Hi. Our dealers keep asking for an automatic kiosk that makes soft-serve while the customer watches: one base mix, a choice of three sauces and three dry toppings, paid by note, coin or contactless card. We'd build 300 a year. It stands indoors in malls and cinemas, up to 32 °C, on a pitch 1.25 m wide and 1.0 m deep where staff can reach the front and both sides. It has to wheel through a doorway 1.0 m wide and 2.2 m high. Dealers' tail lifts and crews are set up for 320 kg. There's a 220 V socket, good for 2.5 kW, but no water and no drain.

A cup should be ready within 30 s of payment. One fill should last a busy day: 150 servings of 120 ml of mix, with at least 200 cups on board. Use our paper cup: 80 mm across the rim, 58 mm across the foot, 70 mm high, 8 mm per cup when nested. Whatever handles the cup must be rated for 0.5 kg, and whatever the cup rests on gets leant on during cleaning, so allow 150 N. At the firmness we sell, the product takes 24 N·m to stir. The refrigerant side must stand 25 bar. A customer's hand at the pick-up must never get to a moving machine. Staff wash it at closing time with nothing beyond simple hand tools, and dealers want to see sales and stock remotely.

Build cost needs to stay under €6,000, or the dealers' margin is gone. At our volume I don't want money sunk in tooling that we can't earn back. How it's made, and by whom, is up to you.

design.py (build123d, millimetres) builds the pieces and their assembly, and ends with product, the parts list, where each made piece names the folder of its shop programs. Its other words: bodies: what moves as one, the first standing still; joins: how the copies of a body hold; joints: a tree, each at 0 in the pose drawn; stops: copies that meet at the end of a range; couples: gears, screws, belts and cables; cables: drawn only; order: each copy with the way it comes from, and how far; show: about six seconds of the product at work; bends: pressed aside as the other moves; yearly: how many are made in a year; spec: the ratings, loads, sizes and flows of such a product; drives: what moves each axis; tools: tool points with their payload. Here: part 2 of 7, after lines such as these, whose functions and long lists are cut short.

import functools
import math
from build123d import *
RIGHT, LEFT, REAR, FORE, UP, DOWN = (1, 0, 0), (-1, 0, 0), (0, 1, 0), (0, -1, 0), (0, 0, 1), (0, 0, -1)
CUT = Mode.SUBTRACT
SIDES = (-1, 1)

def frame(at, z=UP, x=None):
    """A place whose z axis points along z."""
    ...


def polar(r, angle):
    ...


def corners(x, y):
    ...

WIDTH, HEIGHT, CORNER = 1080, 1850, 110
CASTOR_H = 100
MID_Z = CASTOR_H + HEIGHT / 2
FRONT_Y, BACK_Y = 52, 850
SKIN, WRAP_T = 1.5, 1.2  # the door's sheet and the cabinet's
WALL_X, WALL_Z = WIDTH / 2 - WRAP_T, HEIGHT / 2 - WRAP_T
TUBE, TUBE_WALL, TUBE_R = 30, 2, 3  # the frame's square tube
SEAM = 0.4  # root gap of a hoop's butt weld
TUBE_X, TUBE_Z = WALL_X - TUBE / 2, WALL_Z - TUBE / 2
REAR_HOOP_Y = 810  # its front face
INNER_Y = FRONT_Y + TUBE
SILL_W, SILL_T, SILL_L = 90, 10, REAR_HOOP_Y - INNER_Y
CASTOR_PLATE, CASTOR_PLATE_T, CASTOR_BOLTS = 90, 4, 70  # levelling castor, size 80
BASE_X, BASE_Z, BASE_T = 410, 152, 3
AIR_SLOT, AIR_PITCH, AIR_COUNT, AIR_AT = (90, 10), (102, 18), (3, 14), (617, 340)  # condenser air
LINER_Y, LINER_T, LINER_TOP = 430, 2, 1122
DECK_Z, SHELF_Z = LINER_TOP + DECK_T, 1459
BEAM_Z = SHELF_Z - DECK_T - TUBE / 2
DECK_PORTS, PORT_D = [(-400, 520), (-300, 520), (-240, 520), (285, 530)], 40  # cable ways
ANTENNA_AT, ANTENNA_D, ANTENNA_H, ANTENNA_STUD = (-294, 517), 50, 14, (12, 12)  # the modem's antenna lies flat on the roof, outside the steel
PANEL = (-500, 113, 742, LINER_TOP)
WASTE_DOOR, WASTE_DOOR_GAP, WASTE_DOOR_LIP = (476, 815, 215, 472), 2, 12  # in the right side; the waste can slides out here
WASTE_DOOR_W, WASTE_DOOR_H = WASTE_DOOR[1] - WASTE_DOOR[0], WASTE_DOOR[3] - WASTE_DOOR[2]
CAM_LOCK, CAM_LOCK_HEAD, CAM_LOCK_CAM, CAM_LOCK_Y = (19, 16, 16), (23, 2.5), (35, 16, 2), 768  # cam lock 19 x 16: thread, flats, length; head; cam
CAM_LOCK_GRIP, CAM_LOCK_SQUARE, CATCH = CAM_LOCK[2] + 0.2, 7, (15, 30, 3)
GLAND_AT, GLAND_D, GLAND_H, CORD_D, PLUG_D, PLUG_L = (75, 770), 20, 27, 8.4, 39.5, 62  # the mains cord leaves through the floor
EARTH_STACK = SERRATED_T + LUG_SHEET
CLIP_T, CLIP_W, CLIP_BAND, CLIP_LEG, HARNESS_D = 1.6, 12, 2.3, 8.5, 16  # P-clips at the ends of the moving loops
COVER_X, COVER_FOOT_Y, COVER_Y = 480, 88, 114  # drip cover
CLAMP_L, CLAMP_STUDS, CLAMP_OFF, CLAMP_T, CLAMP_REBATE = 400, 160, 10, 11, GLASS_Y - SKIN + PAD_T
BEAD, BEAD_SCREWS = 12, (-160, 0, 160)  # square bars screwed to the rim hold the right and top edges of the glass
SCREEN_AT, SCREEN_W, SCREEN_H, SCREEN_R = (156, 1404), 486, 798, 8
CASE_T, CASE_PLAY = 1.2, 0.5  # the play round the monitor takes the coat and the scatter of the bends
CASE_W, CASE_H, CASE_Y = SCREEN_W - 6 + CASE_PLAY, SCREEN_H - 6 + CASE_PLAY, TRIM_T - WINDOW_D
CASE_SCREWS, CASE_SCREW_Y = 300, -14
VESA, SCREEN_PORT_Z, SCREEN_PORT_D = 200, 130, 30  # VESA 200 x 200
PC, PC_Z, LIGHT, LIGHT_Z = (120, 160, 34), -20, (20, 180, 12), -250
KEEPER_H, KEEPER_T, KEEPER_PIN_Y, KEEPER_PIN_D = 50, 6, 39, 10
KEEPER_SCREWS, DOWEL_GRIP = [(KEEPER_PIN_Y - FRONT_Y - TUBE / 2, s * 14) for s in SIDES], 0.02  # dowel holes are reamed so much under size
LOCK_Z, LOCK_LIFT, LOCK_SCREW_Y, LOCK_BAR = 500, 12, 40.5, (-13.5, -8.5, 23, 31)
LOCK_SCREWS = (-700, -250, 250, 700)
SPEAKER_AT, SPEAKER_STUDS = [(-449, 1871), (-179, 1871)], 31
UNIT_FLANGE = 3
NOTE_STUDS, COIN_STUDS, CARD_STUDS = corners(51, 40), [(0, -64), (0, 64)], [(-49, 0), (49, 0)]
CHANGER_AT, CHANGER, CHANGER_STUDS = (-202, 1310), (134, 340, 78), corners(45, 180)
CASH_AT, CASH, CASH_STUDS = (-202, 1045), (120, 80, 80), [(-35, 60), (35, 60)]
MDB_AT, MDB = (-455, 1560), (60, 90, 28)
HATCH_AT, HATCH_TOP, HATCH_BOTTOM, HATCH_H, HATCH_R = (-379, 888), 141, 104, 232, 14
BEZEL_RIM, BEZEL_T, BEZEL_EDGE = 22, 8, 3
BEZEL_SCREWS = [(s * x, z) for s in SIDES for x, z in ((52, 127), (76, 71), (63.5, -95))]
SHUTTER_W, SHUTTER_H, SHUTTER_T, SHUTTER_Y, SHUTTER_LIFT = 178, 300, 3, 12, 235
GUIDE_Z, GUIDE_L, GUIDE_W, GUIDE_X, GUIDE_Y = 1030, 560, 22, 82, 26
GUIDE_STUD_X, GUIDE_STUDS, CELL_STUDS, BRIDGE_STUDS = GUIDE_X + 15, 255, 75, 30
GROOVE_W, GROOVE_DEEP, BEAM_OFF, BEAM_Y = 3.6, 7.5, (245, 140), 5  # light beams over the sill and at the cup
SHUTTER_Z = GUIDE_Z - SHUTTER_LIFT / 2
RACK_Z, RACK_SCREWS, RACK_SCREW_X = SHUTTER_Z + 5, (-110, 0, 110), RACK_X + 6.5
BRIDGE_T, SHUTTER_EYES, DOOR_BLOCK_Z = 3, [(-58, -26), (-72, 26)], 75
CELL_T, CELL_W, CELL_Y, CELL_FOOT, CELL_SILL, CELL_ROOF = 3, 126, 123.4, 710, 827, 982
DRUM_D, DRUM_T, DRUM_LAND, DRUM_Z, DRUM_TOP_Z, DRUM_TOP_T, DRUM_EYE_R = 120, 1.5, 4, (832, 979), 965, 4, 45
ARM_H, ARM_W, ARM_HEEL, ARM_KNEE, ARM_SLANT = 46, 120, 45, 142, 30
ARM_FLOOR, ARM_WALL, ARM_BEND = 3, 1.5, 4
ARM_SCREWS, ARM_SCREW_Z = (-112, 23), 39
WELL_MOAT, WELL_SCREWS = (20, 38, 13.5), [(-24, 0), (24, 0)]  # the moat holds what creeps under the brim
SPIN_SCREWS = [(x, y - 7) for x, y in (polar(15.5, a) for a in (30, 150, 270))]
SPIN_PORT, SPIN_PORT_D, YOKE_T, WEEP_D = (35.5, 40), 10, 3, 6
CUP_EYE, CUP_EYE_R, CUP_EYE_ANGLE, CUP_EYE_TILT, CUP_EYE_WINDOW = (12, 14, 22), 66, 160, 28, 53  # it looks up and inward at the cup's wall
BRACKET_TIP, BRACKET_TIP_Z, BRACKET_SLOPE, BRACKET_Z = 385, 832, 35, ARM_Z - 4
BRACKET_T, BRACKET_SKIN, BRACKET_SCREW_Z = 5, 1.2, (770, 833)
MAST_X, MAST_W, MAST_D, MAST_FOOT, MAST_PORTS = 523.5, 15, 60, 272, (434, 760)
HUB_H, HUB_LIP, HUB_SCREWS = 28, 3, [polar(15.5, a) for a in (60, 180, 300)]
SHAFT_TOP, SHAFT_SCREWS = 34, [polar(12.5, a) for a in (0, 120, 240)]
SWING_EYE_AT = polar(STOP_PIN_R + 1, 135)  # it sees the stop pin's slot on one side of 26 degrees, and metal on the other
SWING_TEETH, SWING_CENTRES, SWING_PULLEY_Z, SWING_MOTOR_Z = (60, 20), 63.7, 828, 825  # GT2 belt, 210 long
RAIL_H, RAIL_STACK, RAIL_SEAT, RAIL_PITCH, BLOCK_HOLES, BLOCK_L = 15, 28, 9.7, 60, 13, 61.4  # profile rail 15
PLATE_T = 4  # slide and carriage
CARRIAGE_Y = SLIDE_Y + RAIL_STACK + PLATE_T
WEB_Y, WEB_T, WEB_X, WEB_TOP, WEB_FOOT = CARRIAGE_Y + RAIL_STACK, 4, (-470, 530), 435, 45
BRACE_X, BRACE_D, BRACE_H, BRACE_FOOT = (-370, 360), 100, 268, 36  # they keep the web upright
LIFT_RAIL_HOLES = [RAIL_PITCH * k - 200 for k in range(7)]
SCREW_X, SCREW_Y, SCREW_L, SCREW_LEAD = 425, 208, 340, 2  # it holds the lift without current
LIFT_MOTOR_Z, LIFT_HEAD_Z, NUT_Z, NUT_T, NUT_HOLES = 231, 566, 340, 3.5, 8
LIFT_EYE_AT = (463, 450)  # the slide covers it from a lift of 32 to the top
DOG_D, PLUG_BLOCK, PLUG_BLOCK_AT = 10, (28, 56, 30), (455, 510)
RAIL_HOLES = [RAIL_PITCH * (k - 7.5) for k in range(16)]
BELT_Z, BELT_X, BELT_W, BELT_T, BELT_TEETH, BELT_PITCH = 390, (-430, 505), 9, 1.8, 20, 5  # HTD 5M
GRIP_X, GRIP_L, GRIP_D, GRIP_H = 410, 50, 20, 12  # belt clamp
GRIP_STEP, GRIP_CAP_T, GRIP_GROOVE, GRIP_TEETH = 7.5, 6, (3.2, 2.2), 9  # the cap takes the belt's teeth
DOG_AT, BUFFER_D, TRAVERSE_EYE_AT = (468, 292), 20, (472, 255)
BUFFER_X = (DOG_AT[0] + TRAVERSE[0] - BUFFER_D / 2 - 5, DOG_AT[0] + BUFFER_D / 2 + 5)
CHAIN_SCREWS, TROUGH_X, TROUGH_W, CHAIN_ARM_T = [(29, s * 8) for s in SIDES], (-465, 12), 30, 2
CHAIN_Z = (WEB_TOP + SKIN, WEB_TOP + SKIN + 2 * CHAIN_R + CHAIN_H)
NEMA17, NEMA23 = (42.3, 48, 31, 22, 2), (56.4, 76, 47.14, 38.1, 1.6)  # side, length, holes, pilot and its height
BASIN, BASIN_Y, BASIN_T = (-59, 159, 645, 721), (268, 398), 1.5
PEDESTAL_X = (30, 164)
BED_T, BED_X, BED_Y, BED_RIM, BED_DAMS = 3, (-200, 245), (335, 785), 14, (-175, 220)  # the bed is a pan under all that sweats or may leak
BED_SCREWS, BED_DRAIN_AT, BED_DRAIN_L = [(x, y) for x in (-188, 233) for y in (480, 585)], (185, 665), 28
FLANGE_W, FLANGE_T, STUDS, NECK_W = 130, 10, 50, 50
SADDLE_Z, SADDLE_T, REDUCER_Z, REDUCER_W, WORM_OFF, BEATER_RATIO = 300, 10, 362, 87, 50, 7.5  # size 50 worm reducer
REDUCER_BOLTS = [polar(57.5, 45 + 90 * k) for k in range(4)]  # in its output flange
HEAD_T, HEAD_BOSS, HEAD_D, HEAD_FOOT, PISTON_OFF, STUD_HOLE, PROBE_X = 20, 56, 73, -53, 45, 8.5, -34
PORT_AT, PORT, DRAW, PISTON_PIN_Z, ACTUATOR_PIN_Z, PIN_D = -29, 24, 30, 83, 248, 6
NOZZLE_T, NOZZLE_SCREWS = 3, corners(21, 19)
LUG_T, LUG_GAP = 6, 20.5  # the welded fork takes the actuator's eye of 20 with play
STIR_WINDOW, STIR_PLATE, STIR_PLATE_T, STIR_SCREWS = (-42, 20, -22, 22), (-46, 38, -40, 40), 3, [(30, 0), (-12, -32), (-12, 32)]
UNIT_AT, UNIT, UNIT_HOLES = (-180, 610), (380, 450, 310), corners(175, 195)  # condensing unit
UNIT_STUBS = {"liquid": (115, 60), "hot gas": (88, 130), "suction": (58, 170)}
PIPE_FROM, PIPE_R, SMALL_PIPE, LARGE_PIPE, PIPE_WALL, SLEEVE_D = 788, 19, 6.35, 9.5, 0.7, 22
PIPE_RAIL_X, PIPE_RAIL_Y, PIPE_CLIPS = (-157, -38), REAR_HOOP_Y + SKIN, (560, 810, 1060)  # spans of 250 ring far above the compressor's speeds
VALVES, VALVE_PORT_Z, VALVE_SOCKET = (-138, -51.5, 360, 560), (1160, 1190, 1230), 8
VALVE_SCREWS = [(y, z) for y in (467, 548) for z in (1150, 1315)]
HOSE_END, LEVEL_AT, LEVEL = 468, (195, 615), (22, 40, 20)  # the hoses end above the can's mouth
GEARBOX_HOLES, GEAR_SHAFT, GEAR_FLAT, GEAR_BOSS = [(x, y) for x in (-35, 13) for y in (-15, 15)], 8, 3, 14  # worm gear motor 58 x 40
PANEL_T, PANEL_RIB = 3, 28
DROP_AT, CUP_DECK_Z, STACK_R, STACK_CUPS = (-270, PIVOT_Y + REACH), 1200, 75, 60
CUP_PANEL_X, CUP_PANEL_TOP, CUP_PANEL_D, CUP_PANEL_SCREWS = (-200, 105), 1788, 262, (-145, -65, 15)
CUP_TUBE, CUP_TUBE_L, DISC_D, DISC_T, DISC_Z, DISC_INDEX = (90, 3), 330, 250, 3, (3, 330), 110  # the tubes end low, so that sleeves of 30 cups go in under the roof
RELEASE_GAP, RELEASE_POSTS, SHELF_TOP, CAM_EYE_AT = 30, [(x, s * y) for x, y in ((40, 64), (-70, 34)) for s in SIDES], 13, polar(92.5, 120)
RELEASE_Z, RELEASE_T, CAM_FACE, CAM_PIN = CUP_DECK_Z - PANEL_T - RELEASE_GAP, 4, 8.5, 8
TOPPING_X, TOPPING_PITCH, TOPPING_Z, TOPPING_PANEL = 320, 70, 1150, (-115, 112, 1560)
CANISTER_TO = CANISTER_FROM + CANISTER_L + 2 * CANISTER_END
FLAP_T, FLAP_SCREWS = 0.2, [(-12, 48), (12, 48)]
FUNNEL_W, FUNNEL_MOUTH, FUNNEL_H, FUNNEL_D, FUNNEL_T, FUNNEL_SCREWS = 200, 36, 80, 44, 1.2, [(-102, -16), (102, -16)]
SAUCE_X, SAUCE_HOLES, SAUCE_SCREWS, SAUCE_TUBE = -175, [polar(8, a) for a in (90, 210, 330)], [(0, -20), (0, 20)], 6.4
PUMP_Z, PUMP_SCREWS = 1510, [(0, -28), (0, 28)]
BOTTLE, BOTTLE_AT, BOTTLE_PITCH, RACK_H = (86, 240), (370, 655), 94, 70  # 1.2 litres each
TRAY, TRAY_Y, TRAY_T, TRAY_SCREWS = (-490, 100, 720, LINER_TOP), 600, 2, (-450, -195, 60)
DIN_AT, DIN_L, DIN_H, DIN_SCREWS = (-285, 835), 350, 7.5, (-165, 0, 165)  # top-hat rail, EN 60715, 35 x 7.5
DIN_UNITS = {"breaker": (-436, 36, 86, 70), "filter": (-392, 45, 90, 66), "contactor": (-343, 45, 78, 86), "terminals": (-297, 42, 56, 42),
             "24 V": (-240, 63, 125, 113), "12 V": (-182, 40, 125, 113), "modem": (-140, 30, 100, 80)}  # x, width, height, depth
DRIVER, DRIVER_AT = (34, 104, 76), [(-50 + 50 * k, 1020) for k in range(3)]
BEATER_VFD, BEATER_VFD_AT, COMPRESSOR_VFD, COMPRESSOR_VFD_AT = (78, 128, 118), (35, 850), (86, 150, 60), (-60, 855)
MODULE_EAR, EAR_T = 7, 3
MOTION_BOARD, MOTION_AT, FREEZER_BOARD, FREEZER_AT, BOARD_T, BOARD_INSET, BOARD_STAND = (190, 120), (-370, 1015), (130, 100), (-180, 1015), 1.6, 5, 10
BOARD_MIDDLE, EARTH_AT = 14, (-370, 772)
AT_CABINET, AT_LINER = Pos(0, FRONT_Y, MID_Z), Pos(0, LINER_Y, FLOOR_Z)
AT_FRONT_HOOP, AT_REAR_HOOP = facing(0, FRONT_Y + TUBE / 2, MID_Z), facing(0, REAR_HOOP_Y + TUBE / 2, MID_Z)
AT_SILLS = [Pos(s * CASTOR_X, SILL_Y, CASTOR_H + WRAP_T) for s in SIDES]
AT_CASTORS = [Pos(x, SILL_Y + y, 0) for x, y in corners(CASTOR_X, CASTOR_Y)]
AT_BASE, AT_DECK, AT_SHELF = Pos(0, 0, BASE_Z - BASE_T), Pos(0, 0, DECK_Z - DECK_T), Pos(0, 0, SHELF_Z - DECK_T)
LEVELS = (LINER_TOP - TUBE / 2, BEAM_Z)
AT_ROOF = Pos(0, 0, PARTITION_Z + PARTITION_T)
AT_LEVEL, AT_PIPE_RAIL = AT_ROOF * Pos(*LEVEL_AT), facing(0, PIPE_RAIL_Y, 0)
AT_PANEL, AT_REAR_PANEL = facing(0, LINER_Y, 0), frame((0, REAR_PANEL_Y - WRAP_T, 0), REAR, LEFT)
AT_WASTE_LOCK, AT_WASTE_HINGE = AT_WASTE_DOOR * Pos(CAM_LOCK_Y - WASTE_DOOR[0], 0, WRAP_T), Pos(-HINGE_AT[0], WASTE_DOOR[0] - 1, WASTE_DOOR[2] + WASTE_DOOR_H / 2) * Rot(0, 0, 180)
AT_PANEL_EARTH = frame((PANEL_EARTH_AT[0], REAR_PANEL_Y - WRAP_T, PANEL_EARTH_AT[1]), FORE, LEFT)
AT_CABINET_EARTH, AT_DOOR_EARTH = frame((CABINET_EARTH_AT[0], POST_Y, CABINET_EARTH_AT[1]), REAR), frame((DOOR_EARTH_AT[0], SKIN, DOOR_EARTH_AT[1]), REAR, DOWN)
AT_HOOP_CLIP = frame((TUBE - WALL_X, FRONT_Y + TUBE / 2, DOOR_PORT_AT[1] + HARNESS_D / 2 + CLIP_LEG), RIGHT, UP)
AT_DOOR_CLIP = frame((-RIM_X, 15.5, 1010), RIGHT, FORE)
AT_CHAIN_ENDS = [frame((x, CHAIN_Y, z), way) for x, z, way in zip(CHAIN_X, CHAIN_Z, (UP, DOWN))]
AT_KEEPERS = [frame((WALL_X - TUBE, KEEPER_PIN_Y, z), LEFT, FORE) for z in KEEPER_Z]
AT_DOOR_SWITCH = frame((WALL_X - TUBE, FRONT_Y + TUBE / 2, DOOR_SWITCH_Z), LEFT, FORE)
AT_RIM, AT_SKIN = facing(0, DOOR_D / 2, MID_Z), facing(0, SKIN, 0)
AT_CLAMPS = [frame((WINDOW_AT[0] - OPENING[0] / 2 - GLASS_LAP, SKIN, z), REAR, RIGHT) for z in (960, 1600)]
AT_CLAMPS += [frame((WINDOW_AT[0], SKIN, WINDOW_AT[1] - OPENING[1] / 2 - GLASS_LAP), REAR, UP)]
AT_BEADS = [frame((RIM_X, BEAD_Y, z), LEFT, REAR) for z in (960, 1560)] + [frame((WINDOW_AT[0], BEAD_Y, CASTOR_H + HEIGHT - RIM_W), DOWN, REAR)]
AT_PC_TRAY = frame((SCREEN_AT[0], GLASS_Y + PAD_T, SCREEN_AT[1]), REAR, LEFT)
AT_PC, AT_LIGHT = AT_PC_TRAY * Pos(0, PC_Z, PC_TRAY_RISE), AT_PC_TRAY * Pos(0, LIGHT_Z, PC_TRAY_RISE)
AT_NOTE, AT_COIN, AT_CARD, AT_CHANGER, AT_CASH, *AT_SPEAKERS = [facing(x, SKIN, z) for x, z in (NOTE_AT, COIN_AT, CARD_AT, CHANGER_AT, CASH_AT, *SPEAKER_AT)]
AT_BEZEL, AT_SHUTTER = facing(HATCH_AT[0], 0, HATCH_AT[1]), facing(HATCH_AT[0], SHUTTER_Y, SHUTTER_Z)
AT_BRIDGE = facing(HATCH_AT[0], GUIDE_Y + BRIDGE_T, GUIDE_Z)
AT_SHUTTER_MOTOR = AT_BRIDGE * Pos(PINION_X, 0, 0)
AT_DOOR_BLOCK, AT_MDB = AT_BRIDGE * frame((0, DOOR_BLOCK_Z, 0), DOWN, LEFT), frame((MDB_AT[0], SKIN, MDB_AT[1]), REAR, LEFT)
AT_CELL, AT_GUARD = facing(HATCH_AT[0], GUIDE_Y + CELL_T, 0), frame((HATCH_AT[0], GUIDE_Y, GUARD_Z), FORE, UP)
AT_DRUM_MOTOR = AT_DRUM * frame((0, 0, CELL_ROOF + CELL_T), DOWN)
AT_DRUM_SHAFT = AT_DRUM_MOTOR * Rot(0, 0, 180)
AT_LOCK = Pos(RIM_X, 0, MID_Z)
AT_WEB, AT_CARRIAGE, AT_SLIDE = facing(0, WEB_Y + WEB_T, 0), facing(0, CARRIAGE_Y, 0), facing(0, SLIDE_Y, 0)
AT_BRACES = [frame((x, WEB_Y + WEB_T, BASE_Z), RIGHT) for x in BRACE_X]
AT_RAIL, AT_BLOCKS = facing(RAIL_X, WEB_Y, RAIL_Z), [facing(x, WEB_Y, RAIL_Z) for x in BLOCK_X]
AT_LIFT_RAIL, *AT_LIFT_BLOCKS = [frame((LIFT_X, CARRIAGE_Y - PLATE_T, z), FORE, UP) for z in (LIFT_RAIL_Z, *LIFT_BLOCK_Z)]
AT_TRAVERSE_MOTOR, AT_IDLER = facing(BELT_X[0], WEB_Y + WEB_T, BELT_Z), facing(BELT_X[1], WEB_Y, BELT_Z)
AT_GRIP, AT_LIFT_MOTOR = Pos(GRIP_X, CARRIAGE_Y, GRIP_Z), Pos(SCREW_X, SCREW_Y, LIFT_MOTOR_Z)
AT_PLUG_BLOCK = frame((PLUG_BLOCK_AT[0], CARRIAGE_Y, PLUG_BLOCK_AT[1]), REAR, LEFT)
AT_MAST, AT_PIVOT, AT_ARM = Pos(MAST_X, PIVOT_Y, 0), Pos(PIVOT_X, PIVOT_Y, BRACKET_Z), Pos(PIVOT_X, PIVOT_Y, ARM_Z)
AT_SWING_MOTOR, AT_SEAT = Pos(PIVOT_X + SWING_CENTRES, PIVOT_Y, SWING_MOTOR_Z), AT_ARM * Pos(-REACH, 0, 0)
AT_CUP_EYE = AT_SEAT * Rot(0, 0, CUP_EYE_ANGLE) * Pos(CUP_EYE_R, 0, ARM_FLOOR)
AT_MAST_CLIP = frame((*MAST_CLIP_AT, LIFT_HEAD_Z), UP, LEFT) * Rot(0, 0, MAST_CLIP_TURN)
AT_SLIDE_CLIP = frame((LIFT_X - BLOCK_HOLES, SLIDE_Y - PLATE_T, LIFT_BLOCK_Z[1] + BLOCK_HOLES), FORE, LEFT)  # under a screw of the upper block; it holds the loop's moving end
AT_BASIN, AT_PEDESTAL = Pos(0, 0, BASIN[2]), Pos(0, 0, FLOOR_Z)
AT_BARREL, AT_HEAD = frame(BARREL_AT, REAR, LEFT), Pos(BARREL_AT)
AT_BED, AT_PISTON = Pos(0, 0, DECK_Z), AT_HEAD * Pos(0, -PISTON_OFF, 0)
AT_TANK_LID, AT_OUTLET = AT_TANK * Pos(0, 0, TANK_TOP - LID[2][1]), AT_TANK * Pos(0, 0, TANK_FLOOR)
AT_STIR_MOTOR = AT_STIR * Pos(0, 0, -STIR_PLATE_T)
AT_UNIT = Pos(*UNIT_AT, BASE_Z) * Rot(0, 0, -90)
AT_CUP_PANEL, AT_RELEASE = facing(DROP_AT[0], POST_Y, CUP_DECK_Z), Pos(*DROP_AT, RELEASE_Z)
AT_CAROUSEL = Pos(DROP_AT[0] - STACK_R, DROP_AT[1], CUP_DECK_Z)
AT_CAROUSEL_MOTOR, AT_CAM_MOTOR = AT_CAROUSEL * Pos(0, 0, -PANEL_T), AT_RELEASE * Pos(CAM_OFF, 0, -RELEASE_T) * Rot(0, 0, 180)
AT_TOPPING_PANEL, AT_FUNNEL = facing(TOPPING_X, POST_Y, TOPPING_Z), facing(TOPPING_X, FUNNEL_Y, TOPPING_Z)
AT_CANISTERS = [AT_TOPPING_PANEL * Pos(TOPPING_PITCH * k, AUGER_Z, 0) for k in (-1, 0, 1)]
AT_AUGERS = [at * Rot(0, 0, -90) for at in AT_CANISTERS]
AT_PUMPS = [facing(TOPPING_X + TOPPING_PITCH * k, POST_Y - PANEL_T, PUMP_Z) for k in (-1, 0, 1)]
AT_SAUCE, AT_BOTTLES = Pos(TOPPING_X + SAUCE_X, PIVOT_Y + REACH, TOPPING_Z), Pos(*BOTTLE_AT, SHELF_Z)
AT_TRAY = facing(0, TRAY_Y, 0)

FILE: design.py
AT_DIN, AT_BEATER_VFD, AT_COMPRESSOR_VFD, *AT_DRIVERS = [AT_TRAY * Pos(*at, 0) for at in (DIN_AT, BEATER_VFD_AT, COMPRESSOR_VFD_AT, *DRIVER_AT)]
AT_DIN_UNITS = {name: AT_TRAY * Pos(size[0], DIN_AT[1]) for name, size in DIN_UNITS.items()}
AT_MOTION_BOARD, AT_FREEZER_BOARD = AT_TRAY * Pos(*MOTION_AT, BOARD_STAND), AT_TRAY * Pos(*FREEZER_AT, BOARD_STAND)

# ---- Refrigerant pipes, between the condensing unit and the valve set
# Barrel and tank each have a solenoid and an expansion valve; a regulator holds the tank's coil at -2 C while the barrel boils at -20 C
STUB = {name: (UNIT_AT[0] + y, BASE_Z + z) for name, (y, z) in UNIT_STUBS.items()}
PIPE_D = dict(zip(STUB, (SMALL_PIPE, SMALL_PIPE, SLEEVE_D)))
PIPE_Y = {name: PIPE_RAIL_Y + off + d / 2 for (name, d), off in zip(PIPE_D.items(), (CLIP_BAND, CLIP_BAND, 0))}  # the sleeve lies on the rail
PIPES = {name: [(x, PIPE_FROM, z), (x, PIPE_Y[name], z), (x, PIPE_Y[name], top), (x, VALVES[3] - VALVE_SOCKET, top)] for name, (x, z), top in zip(STUB, STUB.values(), VALVE_PORT_Z)}
AT_PIPE_CLIPS = {name: [frame((STUB[name][0] + side[0] * (d / 2 + CLIP_LEG), PIPE_RAIL_Y, z), REAR, side) for z in PIPE_CLIPS] for (name, d), side in zip(PIPE_D.items(), (RIGHT, RIGHT, LEFT))}


# ---- Fastenings: the part, and where each bears. The holes of the pieces are taken from here.
# Screws of the carrier, the motors and the compressor go in with thread-locking compound
def seats(places, points, z=0, way=UP):
    """Where screw heads or nuts bear: at points of each place, on its level z, facing way."""
    return [at * frame((*p, z)[:3], way) for at in (places if isinstance(places, list) else [places]) for p in points]


def thread_of(size):
    """Diameter and length of a fastener, from its name."""
    d, _, length = size.rpartition(" M")[2].partition("x")
    return int(d), float(length or 0)


def ears(size):
    """The two fixing holes of a boxed module."""
    return [(0, s * (size[1] / 2 + MODULE_EAR)) for s in SIDES]


def board_holes(size):
    w, h = size[0] / 2 - BOARD_INSET, size[1] / 2 - BOARD_INSET
    return corners(w, h) + [(BOARD_MIDDLE, s * h) for s in SIDES]


HERE = Location()
WASHERS = {6: (6.4, 12, 1.6)}  # ISO 7089: bore, outside, thickness
SHORT_STUDS = seats(AT_NOTE, NOTE_STUDS, 0, DOWN) + seats(AT_COIN, COIN_STUDS, 0, DOWN) + seats(AT_CARD, CARD_STUDS, 0, DOWN) + seats(AT_CHANGER, CHANGER_STUDS, 0, DOWN) + seats(AT_SPEAKERS, [(-SPEAKER_STUDS, 0), (SPEAKER_STUDS, 0)], 0, DOWN)
SHORT_STUDS += seats(AT_MDB, ears(MDB))
CASTOR_SEATS = seats(AT_CASTORS, corners(CASTOR_BOLTS / 2, CASTOR_BOLTS / 2), CASTOR_H - CASTOR_PLATE_T, DOWN)
CASH_SEATS, CLAMP_SEATS = seats(AT_CASH, CASH_STUDS, 0, DOWN), seats(AT_CLAMPS, [(-CLAMP_OFF, s * CLAMP_STUDS) for s in SIDES])
GUIDE_SEATS, CELL_SEATS, BRIDGE_SEATS = [seats(AT_SKIN, [(HATCH_AT[0] + s * GUIDE_STUD_X, GUIDE_Z + z) for s in SIDES for z in levels], 0, DOWN)
                                         for levels in ((GUIDE_STUDS,), (-GUIDE_STUDS, -CELL_STUDS), (-BRIDGE_STUDS, BRIDGE_STUDS))]
BOARD_SEATS = seats(AT_MOTION_BOARD, board_holes(MOTION_BOARD)) + seats(AT_FREEZER_BOARD, board_holes(FREEZER_BOARD))
GUIDE_D = GUIDE_Y - SKIN
FIXINGS = {
    "castors": ("ISO4762 M8x16", [at for at in CASTOR_SEATS if INNER_Y < at.position.Y < REAR_HOOP_Y]),
    "front castors": ("ISO4762 M8x16", [at for at in CASTOR_SEATS if at.position.Y < INNER_Y]),
    "rear castors": ("ISO4762 M8x16", [at for at in CASTOR_SEATS if at.position.Y > REAR_HOOP_Y]),
    "rear panel": ("ISO7380 M5x10", seats(AT_REAR_PANEL, [(x, MID_Z + z) for x, z in corners(TUBE_X, 240) + corners(TUBE_X, 720) + corners(200, TUBE_Z)], WRAP_T)),
    "level sensor": ("ISO7380 M4x10", seats(AT_LEVEL, ears(LEVEL), EAR_T)),
    "lock cam": ("ISO7380 M5x10", seats(AT_WASTE_LOCK, [(0, 0)], -CAM_LOCK_GRIP - CAM_LOCK_CAM[2], DOWN)),
    "rail foot": ("ISO7380 M5x10", seats(AT_ROOF, [(x, PIPE_RAIL_Y - 20) for x in (-135, -60)], SKIN)),
    "rail head": ("ISO7380 M5x10", seats(HERE, [(x, PIPE_RAIL_Y, LEVELS[0]) for x in (-146, -48)], way=REAR)),
    "pipe clips": ("ISO7380 M5x10", seats([at for some in AT_PIPE_CLIPS.values() for at in some], [(0, 0)], CLIP_T)),
    "cabinet earth": ("ISO7380 M5x10", seats(AT_CABINET_EARTH, [(0, 0)], -LINER_T, DOWN)),
    "cabinet earth nut": ("ISO4032 M5", seats(AT_CABINET_EARTH, [(0, 0)], EARTH_STACK)),
    "earth stud": ("STUD M5x12", seats(AT_DOOR_EARTH, [(0, 0)], -SKIN)),
    "door earth nut": ("ISO4032 M5", seats(AT_DOOR_EARTH, [(0, 0)], EARTH_STACK)),
    "hoop clip": ("ISO7380 M5x10", seats(AT_HOOP_CLIP, [(0, 0)], CLIP_T)),
    "door clip": ("ISO7380 M5x10", seats(AT_DOOR_CLIP, [(0, 0)], CLIP_T)),
    "fixed end": ("ISO7380 M3x10", seats(AT_CHAIN_ENDS[0], CHAIN_SCREWS, EAR_T)),
    "moving end": ("ISO7380 M3x6", seats(AT_CHAIN_ENDS[1], CHAIN_SCREWS, EAR_T)),
    "chain arm": ("ISO7380 M4x8", seats(HERE, [(x, CARRIAGE_Y + CHAIN_ARM_T, CHAIN_Z[1] + 15) for x in (388, 412)], way=REAR)),
    "panel earth": ("ISO7380 M5x10", seats(AT_PANEL_EARTH, [(0, 0)], -WRAP_T, DOWN)),
    "panel earth nut": ("ISO4032 M5", seats(AT_PANEL_EARTH, [(0, 0)], EARTH_STACK)),
    "louvred panel": ("ISO7380 M4x10", seats(AT_PANEL, [(PANEL[0] + 12, PANEL[2] + 10), (-150, PANEL[2] + 10), (PANEL[1] - 9, 1070), (PANEL[0] + 10, 1070)], SKIN)),
    "drip cover": ("ISO7380 M5x10", seats(HERE, [(x, COVER_FOOT_Y + 10) for x in (-350, 0, 350)], BASE_Z + WRAP_T)),
    "keepers": ("ISO7380 M5x16", seats(AT_KEEPERS, KEEPER_SCREWS, KEEPER_T)),
    "door switch": ("ISO7380 M4x12", seats(AT_DOOR_SWITCH, ears((0, 50)), EAR_T)),
    "short studs": ("STUD M4x12", [at * Pos(0, 0, -SKIN) for at in SHORT_STUDS + CASH_SEATS]),
    "unit nuts": ("ISO4032 M4", [at * Pos(0, 0, UNIT_FLANGE) for at in SHORT_STUDS]),
    "cash nuts": ("ISO4032 M4", [at * Pos(0, 0, CASE_T) for at in CASH_SEATS]),
    "clamp studs": ("STUD M4x18", [at * Pos(0, 0, -SKIN) for at in CLAMP_SEATS]),
    "clamp nuts": ("ISO4032 M4", [at * Pos(0, 0, CLAMP_T) for at in CLAMP_SEATS]),
    "guide studs": ("STUD M4x35", [at * Pos(0, 0, -SKIN) for at in GUIDE_SEATS + CELL_SEATS + BRIDGE_SEATS]),
    "guide nuts": ("ISO4032 M4", [at * Pos(0, 0, GUIDE_D) for at in GUIDE_SEATS]),
    "bridge nuts": ("ISO4032 M4", [at * Pos(0, 0, GUIDE_D + BRIDGE_T) for at in BRIDGE_SEATS]),
    "cell nuts": ("ISO4032 M4", [at * Pos(0, 0, GUIDE_D + CELL_T) for at in CELL_SEATS]),
    "guard switch": ("ISO7380 M4x8", seats(AT_GUARD, ears((0, 50)), EAR_T)),
    "drum motor": ("ISO7380 M4x8", seats(AT_DRUM_MOTOR, GEARBOX_HOLES, CELL_T)),
    "drum hub": ("ISO4026 M4x8", seats(AT_DRUM_SHAFT, [(0, GEAR_FLAT + 8, 10)], way=REAR)),
    "door block": ("ISO7380 M3x6", seats(AT_DOOR_BLOCK, ears(PLUG_BLOCK), EAR_T)),
    "beads": ("ISO7380 M4x20", seats(AT_BEADS, [(0, y) for y in BEAD_SCREWS], BEAD)),
    "monitor": ("ISO7380 M6x20", seats(AT_PC_TRAY, corners(VESA / 2, VESA / 2), TRAY_T)),
    "case left": ("ISO7380 M4x8", seats(HERE, [(SCREEN_AT[0] - CASE_W / 2, CASE_SCREW_Y, SCREEN_AT[1] + s * CASE_SCREWS) for s in SIDES], way=LEFT)),
    "case right": ("ISO7380 M4x8", seats(HERE, [(SCREEN_AT[0] + CASE_W / 2, CASE_SCREW_Y, SCREEN_AT[1] + s * CASE_SCREWS) for s in SIDES], way=RIGHT)),
    "computer": ("ISO7380 M4x12", seats(AT_PC, ears(PC), EAR_T) + seats(AT_LIGHT, ears(LIGHT), EAR_T)),
    "bezel": ("ISO7380 M3x12", seats(AT_BEZEL, BEZEL_SCREWS, BEZEL_T)),
    "bezel nuts": ("ISO4032 M3", seats(AT_BEZEL, BEZEL_SCREWS, -SKIN, DOWN)),
    "rack": ("ISO7380 M3x10", seats(AT_SHUTTER, [(RACK_SCREW_X, RACK_Z - SHUTTER_Z + z) for z in RACK_SCREWS], SHUTTER_T)),
    "shutter motor": ("ISO7380 M4x8", seats(AT_SHUTTER_MOTOR, GEARBOX_HOLES, BRIDGE_T)),
    "lock": ("ISO7380 M4x10", seats(AT_LOCK, [(-2, LOCK_SCREW_Y, z) for z in LOCK_SCREWS], way=LEFT)),
    "web": ("ISO7380 M6x16", seats(HERE, [(x, WEB_Y - 26) for x in (-360, -120, 120, 360)], BASE_Z + WEB_T)),
    "braces": ("ISO7380 M6x16", seats(AT_BRACES, [(BRACE_D - 15, WEB_T, BRACE_FOOT - 12)], way=REAR)),
    "rail": ("ISO4762 M4x16", seats(AT_RAIL, [(x, 0) for x in RAIL_HOLES], RAIL_SEAT)),
    "traverse motor": ("ISO4762 M4x10", seats(AT_TRAVERSE_MOTOR, corners(NEMA23[2] / 2, NEMA23[2] / 2), -5, DOWN)),
    "idler": ("ISO7380 M6x40", seats(AT_IDLER, [(0, 0)], 23)),
    "idler washer": ("ISO7089 M6", seats(AT_IDLER, [(0, 0)], -WEB_T, DOWN)),
    "idler nut": ("ISO7040 M6", seats(AT_IDLER, [(0, 0)], -WEB_T - WASHERS[6][2], DOWN)),
    "buffer nuts": ("ISO7040 M6", seats(AT_WEB, [(x, DOG_AT[1]) for x in BUFFER_X], 0, DOWN)),
    "carriage": ("ISO7380 M4x8", seats(AT_BLOCKS, corners(BLOCK_HOLES, BLOCK_HOLES), RAIL_STACK + PLATE_T)),
    "grip": ("ISO7380 M4x12", seats(AT_GRIP, [(s * 19, -PLATE_T, -GRIP_H / 2) for s in SIDES], way=FORE)),
    "grip cap": ("ISO4762 M3x16", seats(AT_GRIP, [(s * 8, 4) for s in SIDES], BELT_T + GRIP_CAP_T)),
    "lift rail": ("ISO4762 M4x16", seats(AT_LIFT_RAIL, [(x, 0) for x in LIFT_RAIL_HOLES], RAIL_SEAT)),
    "lift motor": ("ISO7380 M3x8", seats(AT_LIFT_MOTOR, corners(NEMA17[2] / 2, NEMA17[2] / 2), PLATE_T)),
    "slide": ("ISO7380 M4x8", seats(AT_LIFT_BLOCKS, corners(BLOCK_HOLES, BLOCK_HOLES), RAIL_STACK + PLATE_T)[:-1]),
    "slide clip": ("ISO7380 M4x10", seats(AT_SLIDE_CLIP, [(0, 0)], CLIP_T)),
    "lift nut": ("ISO7380 M3x12", seats(HERE, [(SCREW_X, SCREW_Y + s * NUT_HOLES) for s in SIDES], NUT_Z + PLATE_T)),
    "lift nut nuts": ("ISO4032 M3", seats(HERE, [(SCREW_X, SCREW_Y + s * NUT_HOLES) for s in SIDES], NUT_Z - NUT_T, DOWN)),
    "hub": ("ISO7380 M3x12", seats(AT_PIVOT, HUB_SCREWS, -BRACKET_T, DOWN)),
    "swing motor": ("ISO7380 M3x30", seats(AT_SWING_MOTOR, corners(NEMA17[2] / 2, NEMA17[2] / 2), BRACKET_Z - SWING_MOTOR_Z)),
    "bracket front": ("ISO7380 M4x10", seats(AT_MAST, [(0, -MAST_D / 2 - BRACKET_SKIN, z) for z in BRACKET_SCREW_Z], way=FORE)),
    "bracket rear": ("ISO7380 M4x10", seats(AT_MAST, [(0, MAST_D / 2 + BRACKET_SKIN, z) for z in BRACKET_SCREW_Z], way=REAR)),
    "arm": ("ISO7380 M3x8", seats(AT_PIVOT, SHAFT_SCREWS, SHAFT_TOP + YOKE_T)),

    "spin motor": ("ISO10642 M3x6", seats(AT_SEAT, SPIN_SCREWS, ARM_FLOOR)),
    "well": ("ISO7380 M3x8", seats(AT_SEAT, WELL_SCREWS, 0, DOWN)),
    "cup eye": ("ISO7380 M3x6", seats(AT_CUP_EYE, ears(CUP_EYE), EAR_T)),
    "arm front": ("ISO7380 M3x8", seats(AT_ARM, [(x, -ARM_W / 2, ARM_SCREW_Z) for x in ARM_SCREWS], way=FORE)),
    "arm rear": ("ISO7380 M3x8", seats(AT_ARM, [(x, ARM_W / 2, ARM_SCREW_Z) for x in ARM_SCREWS], way=REAR)),
    "pedestal": ("ISO7380 M4x10", seats(AT_PEDESTAL, [(x, BASIN_Y[1] + 13) for x in (PEDESTAL_X[0] + 20, PEDESTAL_X[1] - 20)], BASIN_T)),
    "bed": ("ISO7380 M5x10", seats(AT_BED, BED_SCREWS, BED_T)),
    "reducer": ("ISO4017 M8x20", seats(AT_BARREL, REDUCER_BOLTS, SADDLE_Z, DOWN)),
    "nozzle": ("ISO7380 M4x12", seats(AT_PISTON, NOZZLE_SCREWS, HEAD_FOOT - NOZZLE_T, DOWN)),
    "stir plate": ("ISO7380 M4x10", seats(AT_STIR_MOTOR, STIR_SCREWS, 0, DOWN)),
    "stir motor": ("ISO7380 M4x8", seats(AT_STIR_MOTOR, GEARBOX_HOLES, STIR_PLATE_T)),
    "lid knob": ("ISO7380 M6x10", seats(AT_TANK_LID, [(0, 0)], 0, DOWN)),
    "condenser": ("ISO4762 M8x16", seats(AT_UNIT, UNIT_HOLES, 2)),
    "valves": ("ISO7380 M5x10", seats(HERE, [(VALVES[0] - BED_T, *at) for at in VALVE_SCREWS], way=LEFT)),
    "cup panel": ("ISO7380 M5x10", seats(AT_CUP_PANEL, [(x, BEAM_Z - CUP_DECK_Z) for x in CUP_PANEL_SCREWS], PANEL_T)),
    "carousel motor": ("ISO7380 M4x8", seats(AT_CAROUSEL_MOTOR, GEARBOX_HOLES, PANEL_T)),
    "cam motor": ("ISO10642 M4x8", seats(AT_CAM_MOTOR, GEARBOX_HOLES, RELEASE_T)),
    "posts above": ("ISO7380 M4x8", seats(AT_RELEASE, RELEASE_POSTS, RELEASE_GAP + PANEL_T)),
    "posts below": ("ISO7380 M4x8", seats(AT_RELEASE, RELEASE_POSTS, -RELEASE_T, DOWN)),
    "carousel pivot": ("ISO4762 M6x30", seats(AT_CAROUSEL, [(0, 0)], CUP_PANEL_TOP - CUP_DECK_Z)),
    "pivot nut": ("ISO7040 M6", seats(AT_CAROUSEL, [(0, 0)], CUP_PANEL_TOP - CUP_DECK_Z - PANEL_T, DOWN)),
    "topping panel": ("ISO7380 M5x10", seats(AT_TOPPING_PANEL, [(x, BEAM_Z - TOPPING_Z) for x in (-65, 15, 95)], PANEL_T)),
    "auger motors": ("ISO7380 M4x8", seats(AT_AUGERS, GEARBOX_HOLES, PANEL_T)),
    "flaps": ("ISO7380 M3x6", seats(AT_CANISTERS, FLAP_SCREWS, CANISTER_TO + FLAP_T)),
    "funnel": ("ISO7380 M4x10", seats(AT_FUNNEL, FUNNEL_SCREWS, FUNNEL_T)),
    "pumps": ("ISO7380 M3x8", seats(AT_PUMPS, PUMP_SCREWS, EAR_T)),
    "sauce nozzle": ("ISO7380 M4x12", seats(AT_SAUCE, SAUCE_SCREWS)),
    "bottle rack": ("ISO7380 M4x10", seats(AT_BOTTLES, corners(BOTTLE[0] / 2 + 24, BOTTLE_PITCH), SKIN)),
    "tray studs": ("STUD M5x12", seats(HERE, [(x, TRAY_Y + 18) for x in TRAY_SCREWS], DECK_Z, DOWN)),
    "tray nuts": ("ISO4032 M5", seats(HERE, [(x, TRAY_Y + 18) for x in TRAY_SCREWS], LINER_TOP - TRAY_T, DOWN)),
    "din rail": ("ISO7380 M4x10", seats(AT_DIN, [(x, 0) for x in DIN_SCREWS], 1)),
    "modules": ("ISO7380 M4x12", seats(AT_DRIVERS, ears(DRIVER), EAR_T) + seats(AT_BEATER_VFD, ears(BEATER_VFD), EAR_T) + seats(AT_COMPRESSOR_VFD, ears(COMPRESSOR_VFD), EAR_T)),
    "earth": ("ISO7380 M5x10", seats(AT_TRAY, [EARTH_AT], EARTH_STACK)),
    "board posts": ("STANDOFF M3x12", [at * Pos(0, 0, -BOARD_STAND - TRAY_T) for at in BOARD_SEATS]),
    "boards": ("ISO7380 M3x6", [at * Pos(0, 0, BOARD_T) for at in BOARD_SEATS]),
    "traverse eye": ("sensor M8x20", seats(AT_WEB, [TRAVERSE_EYE_AT], 0, DOWN)),
    "lift eye": ("sensor M8x20", seats(AT_CARRIAGE, [LIFT_EYE_AT], 0, DOWN)),
    "shutter eyes": ("sensor M8x12", seats(AT_BRIDGE, SHUTTER_EYES, 0, DOWN)),
    "cam eye": ("sensor M8x3", seats(AT_RELEASE, [CAM_EYE_AT], -RELEASE_T, DOWN)),
    "carousel eye": ("sensor M8x3", seats(AT_CAROUSEL, [polar(DISC_INDEX, 225)], -PANEL_T, DOWN)),
    "swing eye": ("sensor M5x8", seats(AT_PIVOT, [SWING_EYE_AT], -BRACKET_T, DOWN)),
    "drum eye": ("sensor M8x3", seats(AT_DRUM_MOTOR, [(DRUM_EYE_R, 0)], 0, DOWN)),
    "beam right": ("sensor M4x20", seats(HERE, [(HATCH_AT[0] + GUIDE_X + GUIDE_W, BEAM_Y, GUIDE_Z - off) for off in BEAM_OFF], way=RIGHT)),
    "beam left": ("sensor M4x20", seats(HERE, [(HATCH_AT[0] - GUIDE_X - GUIDE_W, BEAM_Y, GUIDE_Z - off) for off in BEAM_OFF], way=LEFT)),
    "traverse pulley": ("ISO4026 M4x8", seats(AT_TRAVERSE_MOTOR, [(0, 11.5, WEB_T + 5)], way=REAR)),
    "swing pulley": ("ISO4026 M4x5", seats(AT_PIVOT, [(0, 12.5, SWING_PULLEY_Z - BRACKET_Z + 3.5)], way=REAR)),
    "swing pinion": ("ISO4026 M4x5", seats(AT_SWING_MOTOR, [(0, 7, SWING_PULLEY_Z - SWING_MOTOR_Z + 3.5)], way=REAR)),
    "head studs": ("ROD M8x50", seats(AT_BARREL, corners(STUDS, STUDS), FLANGE_T - 50, DOWN)),
    "actuator bolt": ("ISO4762 M6x40", seats(AT_PISTON, [(LUG_GAP / 2 + LUG_T, 0, ACTUATOR_PIN_Z)], way=RIGHT)),
    "actuator nut": ("ISO7040 M6", seats(AT_PISTON, [(-LUG_GAP / 2 - LUG_T, 0, ACTUATOR_PIN_Z)], way=LEFT)),
    "plug block": ("ISO7380 M3x6", seats(AT_PLUG_BLOCK, ears(PLUG_BLOCK), EAR_T)),
    "mast clip": ("ISO7380 M5x10", seats(AT_MAST_CLIP, [(0, 0)], CLIP_T)),
    "barrel probe": ("sensor M6x20", seats(AT_HEAD, [(PROBE_X, -HEAD_T, 0)], way=FORE)),  # its tip is flush with the head's inner face, in the ice cream
}
RIVETED = {"rear panel": WRAP_T, "keepers": KEEPER_T, "cup panel": PANEL_T, "topping panel": PANEL_T, "bed": BED_T, "stir plate": STIR_PLATE_T, "earth": EARTH_STACK,
           "front castors": CASTOR_PLATE_T, "rear castors": CASTOR_PLATE_T, "level sensor": EAR_T, "rail foot": SKIN, "rail head": SKIN, "pipe clips": CLIP_T, "beads": BEAD,
           "drip cover": WRAP_T, "louvred panel": SKIN, "pedestal": BASIN_T, "door switch": EAR_T, "hoop clip": CLIP_T, "door clip": CLIP_T,
           "web": WEB_T, "braces": WEB_T, "condenser": 2, "bottle rack": SKIN, "funnel": FUNNEL_T, "din rail": 1, "modules": EAR_T, "lock": 2, "computer": EAR_T,
           "bracket front": BRACKET_SKIN, "bracket rear": BRACKET_SKIN, "arm front": ARM_WALL, "arm rear": ARM_WALL}  # thin walls get rivet nuts; the figure is what lies on them
RIVET_D, RIVET_L, STANDOFF_D = {3: 5, 4: 6, 5: 7, 6: 9, 8: 11}, {3: 7, 4: 8, 5: 8, 6: 11, 8: 13}, 4.2  # as set
FIXINGS.update({f"{name} nuts": (f"RIVET M{d}x{RIVET_L[d]}", [at * Pos(0, 0, -t) for at in FIXINGS[name][1]]) for name, t in RIVETED.items() for d in [thread_of(FIXINGS[name][0])[0]]})
DOOR_STUDS = ("short studs", "clamp studs", "guide studs", "earth stud")  # pressed in flush before the door is coated
CLINCHED = ("STUD", "STANDOFF")
CLEARANCE = {3: 3.4, 4: 4.5, 5: 5.5, 6: 6.6, 8: 9}
PITCH = {3: 0.5, 4: 0.7, 5: 0.8, 6: 1, 8: 1.25}
HEADS = {"ISO7380": {3: (5.7, 1.65, 2), 4: (7.6, 2.2, 2.5), 5: (9.5, 2.75, 3), 6: (10.5, 3.3, 4)},
         "ISO4762": {3: (5.5, 3, 2.5), 4: (7, 4, 3), 6: (10, 6, 5), 8: (13, 8, 6)},
         "ISO10642": {3: (6.72, 1.86, 2), 4: (8.96, 2.48, 2.5)}, "ISO4017": {8: (13, 5.3, 0)},
         "ISO4032": {3: (5.5, 2.4, 0), 4: (7, 3.2, 0), 5: (8, 4.7, 0)}, "ISO7040": {6: (10, 5.2, 0)}}  # across, high, key


# ---- Features, used inside a BuildPart
def block(x0, x1, y0, y1, z0, z1, r=0, mode=Mode.ADD):
    """A block between limits; r rounds its edges along z."""
    with BuildSketch(Plane.XY.offset(z0)) as outline:
        with Locations(((x0 + x1) / 2, (y0 + y1) / 2)):
            RectangleRounded(abs(x1 - x0), abs(y1 - y0), r) if r else Rectangle(abs(x1 - x0), abs(y1 - y0))
    extrude(outline.sketch, amount=z1 - z0, mode=mode)


def pad(w, h, z0, z1, r=0, at=(0, 0), mode=Mode.ADD):
    block(at[0] - w / 2, at[0] + w / 2, at[1] - h / 2, at[1] + h / 2, z0, z1, r, mode)


def discs(d, z0, z1, points=((0, 0),), mode=Mode.ADD):
    with Locations(*[(x, y, (z0 + z1) / 2) for x, y in points]):
        Cylinder(d / 2, abs(z1 - z0), mode=mode)


def holes(d, z0, z1, points=((0, 0),)):
    discs(d, z0, z1, points, CUT)


def pegs(d, length, way, points, mode=Mode.ADD):
    """Cylinders that start at points and run along way."""
    with Locations(*[frame(p, way) for p in points]):
        Cylinder(d / 2, length, align=(Align.CENTER, Align.CENTER, Align.MIN), mode=mode)


def figure(points, r=0):
    """A polygon; a point's third figure, or else r, is the radius of its corner."""
    with BuildSketch(mode=Mode.PRIVATE) as shape:
        area = sum(a[0] * b[1] - a[1] * b[0] for a, b in zip(points, [*points[1:], points[0]]))
        Polygon(*[tuple(p[:2]) for p in (points if area > 0 else points[::-1])], align=None)
        for p in points:
            if radius := (p[2] if len(p) > 2 else r):
                fillet(shape.vertices().sort_by_distance((p[0], p[1], 0))[0], radius)
    return shape.sketch


def plate(points, z0, z1, r=0, on=Plane.XY, mode=Mode.ADD):
    with BuildSketch(on.offset(z0)) as outline:
        add(figure(points, r))
    extrude(outline.sketch, amount=z1 - z0, mode=mode)


def turned(profile, mode=Mode.ADD):
    """The (radius, z) outline revolved about z."""
    with BuildSketch(Plane.XZ) as half:
        add(figure(profile))
    revolve(half.sketch, Axis.Z, mode=mode)


def sleeve(outside, inside, z0, z1, mode=Mode.ADD):
    turned([(inside / 2, z0), (outside / 2, z0), (outside / 2, z1), (inside / 2, z1)], mode)


def strip(points, t, r=None):
    """Outline of a folded sheet: points are the sharp corners of the face that has the metal on its left; a third figure is that bend's own radius."""
    radii, corner = [p[2] if len(p) > 2 else r or t for p in points], [Vector(*p[:2]) for p in points]
    ways = [(b - a).normalized() for a, b in zip(corner, corner[1:])]
    near, far = [], []
    for p, inner, a, b in zip(corner, radii, [ways[0], *ways], [*ways, ways[-1]]):
        turn, q = a.cross(b).Z, p + Vector(-a.Y - b.Y, a.X + b.X) * (t / (1 + a.dot(b)))
        near.append((p.X, p.Y, 0 if abs(turn) < 1e-9 else inner + t * (turn > 0)))
        far.append((q.X, q.Y, 0 if abs(turn) < 1e-9 else inner + t * (turn < 0)))
    return near + far[::-1]


def flange(a, b, t, height, up=True, angle=90, r=None):
    """A flange on the edge a to b of a sheet that lies from z = 0 to t; it leaves to the right of that edge. height: from the outer corner."""
    a, b, r = Vector(*a), Vector(*b), r or t
    along = (b - a).normalized()
    corner, (u, v) = (r + t) * math.tan(math.radians(angle / 2)), polar(height, angle)
    line = [(-1, 0), (corner, 0), (corner + u, v)] if up else [(corner + u, t - v), (corner, t), (-1, t)]
    plate(strip(line, t, r), -(b - a).length, 0, on=Plane(a, x_dir=(along.Y, -along.X, 0), z_dir=-along))


def tray(x0, x1, y0, y1, t, heights, up=True):
    """A sheet with four flanges (front, right, rear, left) inside these outer limits; its corners stay open."""
    floor = [(x0 + 2 * t, y0 + 2 * t), (x1 - 2 * t, y0 + 2 * t), (x1 - 2 * t, y1 - 2 * t), (x0 + 2 * t, y1 - 2 * t)]
    plate(floor, 0, t)
    for a, b, height in zip(floor, floor[1:] + floor[:1], heights):
        flange(a, b, t, height, up)


def box_tube(w, h, z0, z1, wall=TUBE_WALL, r=TUBE_R):
    pad(w, h, z0, z1, r)
    pad(w - 2 * wall, h - 2 * wall, z0, z1, max(r - wall, 0), mode=CUT)


def hoop_path(w, h):
    """Centre line of a hoop, from its seam at the bottom all the way round."""
    return [(SEAM / 2, -h / 2, 0), (w / 2, -h / 2, 0), (w / 2, h / 2, 0), (-w / 2, h / 2, 0), (-w / 2, -h / 2, 0), (-SEAM / 2, -h / 2, 0)]


def hoop(w, h, corner, across, deep, wall, r):
    """Box tube bent to a rounded rectangle with the outer size w x h."""
    with BuildLine() as path:
        FilletPolyline(*hoop_path(w - across, h - across), radius=corner - across / 2)
    with BuildSketch(Plane(path.line @ 0, x_dir=REAR, z_dir=RIGHT)) as section:
        RectangleRounded(across, deep, r)
        RectangleRounded(across - 2 * wall, deep - 2 * wall, r - wall, mode=CUT) if r > wall else Rectangle(across - 2 * wall, deep - 2 * wall, mode=CUT)
    sweep(section.sketch, path=path.wire())


def pipe(points, d, r, wall=0, mode=Mode.ADD):
    with BuildLine() as path:
        FilletPolyline(*points, radius=r)
    with BuildSketch(Plane(points[0], z_dir=Vector(points[1]) - Vector(points[0]))) as section:
        Circle(d / 2)
        if wall:
            Circle(d / 2 - wall, mode=CUT)
    sweep(section.sketch, path=path.wire(), mode=mode)


def bent_tube(start, toward, moves, d, wall):
    """Tube that leaves start upward; each move feeds it, turns it about itself and bends it."""
    at, ahead, side = Vector(start), Vector(UP), Vector(toward)
    with BuildLine() as path:
        for feed, turn, angle, r in moves:
            if feed:
                Line(at, at + ahead * feed)
            at, side = at + ahead * feed, side.rotate(Axis((0, 0, 0), ahead), turn)
            if angle:
                pivot = Axis((0, 0, 0), ahead.cross(side))
                arc = [at + (side - side.rotate(pivot, part * angle)) * r for part in (0, 0.5, 1)]
                ThreePointArc(*arc)
                at, ahead, side = arc[2], ahead.rotate(pivot, angle), side.rotate(pivot, angle)
    with BuildSketch(Plane(start)) as section:
        Circle(d / 2)
        Circle(d / 2 - wall, mode=CUT)
    sweep(section.sketch, path=path.wire())


def helical_groove(core, depth, width, lead, starts):
    """A right-handed groove about z, cut one turn at a time."""
    with BuildPart(mode=Mode.PRIVATE) as turn:
        with BuildLine() as path:
            Helix(lead, lead, core / 2)
        with BuildSketch(Plane.XZ):
            with Locations((core / 2, 0)):
                Rectangle(depth, width, align=(Align.MIN, Align.MIN))
        sweep(path=path.line, is_frenet=True)
    for z in starts:
        with Locations((0, 0, z)):
            add(turn.part, mode=CUT)


def wound(d, r, pitch, turns):
    """Round wire in a right-handed helix about z, from (r, 0, 0)."""
    with BuildLine() as path:
        Helix(pitch, pitch * turns, r)
    with BuildSketch(Plane(path.line @ 0, z_dir=REAR)) as section:
        Circle(d / 2)
    sweep(section.sketch, path=path.wire(), is_frenet=True)


def d_shape(d, flat, z0, z1, mode=Mode.ADD):
    with BuildSketch(Plane.XY.offset(z0)) as section:
        Circle(d / 2)
        with Locations((0, flat + d / 2)):
            Rectangle(d, d, mode=CUT)
    extrude(section.sketch, amount=z1 - z0, mode=mode)


def gear(module, teeth, z0, z1, backlash=0.15, turn=0, mode=Mode.ADD):
    """Involute teeth of 20 degrees; a gap lies on +x unless they are turned."""
    pitch, pressure = module * teeth / 2, math.radians(20)
    base, root, tip = pitch * math.cos(pressure), pitch - 1.25 * module, pitch + module

    def half(r):
        a = math.acos(min(base / r, 1))
        return math.degrees((math.pi * module - 2 * backlash) / (4 * pitch) + math.tan(pressure) - pressure - math.tan(a) + a)

    radii = [root, *(max(base, root) + (tip - max(base, root)) * k / 3 for k in range(base < root, 4))]
    flank = [(r, -half(r)) for r in radii] + [(r, half(r)) for r in radii[::-1]]
    plate([polar(r, turn + (k + 0.5) * 360 / teeth + a) for k in range(teeth) for r, a in flank], z0, z1, mode=mode)


def louvres(size, t, points):
    """Hoods that rise to +z from a sheet between z = 0 and t, open toward -y."""
    length, width, rise = size
    with BuildPart(mode=Mode.PRIVATE) as hood:
        plate([(-width / 2, 0), (width / 2, 0), (-width / 2, rise)], -length / 2, length / 2, on=Plane.YZ)
        plate([(-length / 2, 0), (length / 2, 0), (length / 2 - rise, rise), (rise - length / 2, rise)], -width, width, on=Plane.XZ, mode=Mode.INTERSECT)
        block(-length / 2, length / 2, -width / 2, width / 2, -t, 0)
    with Locations(*[(x, y, t) for x, y in points]):
        add(hood.part)
    with Locations(*[(x, y, 0) for x, y in points]):
        add(hood.part, mode=CUT)


def drill_for(place, names, tapped, past):
    for name in names:
        size, where = FIXINGS[name]
        d, length = thread_of(size)
        top, bottom = (length, 0) if size.startswith(CLINCHED) else (0, -length - past)
        with Locations(*[place.inverse() * at * Pos(0, 0, (top + bottom) / 2) for at in where]):
            Cylinder((RIVET_D[d] if "RIVET" in size else STANDOFF_D if "STANDOFF" in size else d if tapped else CLEARANCE[d]) / 2, top - bottom, mode=CUT)


def clearance(place, *names):
    """Clearance holes for these fastenings, in the piece that stands at place."""
    drill_for(place, names, False, 0)


def tapped(place, *names, past=3):
    drill_for(place, names, True, past)


def clinched(place, *names):
    """Holes for studs and standoffs that are pressed in."""
    drill_for(place, names, True, 0)


def riveted(place, *names):
    """Holes for the rivet nuts of these fastenings."""
    drill_for(place, [f"{name} nuts" for name in names], False, 0)


def hatch_outline(rim=0):
    """The cup-shaped opening, grown by rim."""
    lean = math.atan((HATCH_TOP - HATCH_BOTTOM) / 2 / HATCH_H)
    top, bottom = (w / 2 + rim * (1 / math.cos(lean) + s * math.tan(lean)) for w, s in ((HATCH_TOP, 1), (HATCH_BOTTOM, -1)))
    return [(x, z, HATCH_R + rim) for x, z in ((bottom, -HATCH_H / 2 - rim), (top, HATCH_H / 2 + rim), (-top, HATCH_H / 2 + rim), (-bottom, -HATCH_H / 2 - rim))]


# ---- Cabinet
def cabinet_half(side):
    w, h = side * WIDTH / 2, side * HEIGHT / 2
    with BuildPart() as half:
        plate(strip([(0, -h), (w, -h), (w, h), (0, h)], WRAP_T, CORNER - WRAP_T), FRONT_Y - BACK_Y, 0, on=Plane.XZ)
        with BuildSketch(Plane.YZ.offset(w)):
            if side < 0:
                with Locations((AIR_AT[0] - FRONT_Y, AIR_AT[1] - MID_Z)), GridLocations(*AIR_PITCH, *AIR_COUNT):
                    SlotOverall(*AIR_SLOT)
            else:
                with Locations((WASTE_DOOR[0] + WASTE_DOOR_W / 2 - FRONT_Y, WASTE_DOOR[2] + WASTE_DOOR_H / 2 - MID_Z)):
                    RectangleRounded(WASTE_DOOR_W + 2 * WASTE_DOOR_GAP, WASTE_DOOR_H + 2 * WASTE_DOOR_GAP, WASTE_DOOR_GAP)
        extrude(amount=WRAP_T, both=True, mode=CUT)
        clearance(AT_CABINET, "castors")
        riveted(AT_CABINET, "front castors", "rear castors")
        if side > 0:
            pegs(GLAND_D + 0.2, WRAP_T, UP, [(GLAND_AT[0], GLAND_AT[1] - FRONT_Y, -HEIGHT / 2)], CUT)
        else:
            pegs(ANTENNA_STUD[0] + 0.5, WRAP_T, DOWN, [(ANTENNA_AT[0], ANTENNA_AT[1] - FRONT_Y, HEIGHT / 2)], CUT)
    return half.part


def make_cabinet_left():
    return cabinet_half(-1)


def make_cabinet_right():
    return cabinet_half(1)


def frame_hoop(place, *fastenings):
    with BuildPart() as tube:
        hoop(2 * WALL_X, 2 * WALL_Z, CORNER - WRAP_T, TUBE, TUBE, TUBE_WALL, TUBE_R)
        riveted(place, *fastenings)
    return tube.part


def make_front_hoop():
    return frame_hoop(AT_FRONT_HOOP, "keepers", "door switch", "hoop clip", "front castors")


def make_rear_hoop():
    return frame_hoop(AT_REAR_HOOP, "rear panel", "rear castors")


def make_sill():
    with BuildPart() as sill:
        pad(SILL_W, SILL_L, 0, SILL_T)
        tapped(AT_SILLS[0], "castors")
    return sill.part


def make_base_deck():
    with BuildPart() as deck:
        tray(-BASE_X, BASE_X, INNER_Y, REAR_HOOP_Y, BASE_T, [BASE_Z - CASTOR_H - WRAP_T - SILL_T] * 4, up=False)
        holes(PORT_D, 0, BASE_T, [GLAND_AT])
        riveted(AT_BASE, "drip cover", "web", "braces", "condenser")
    return deck.part
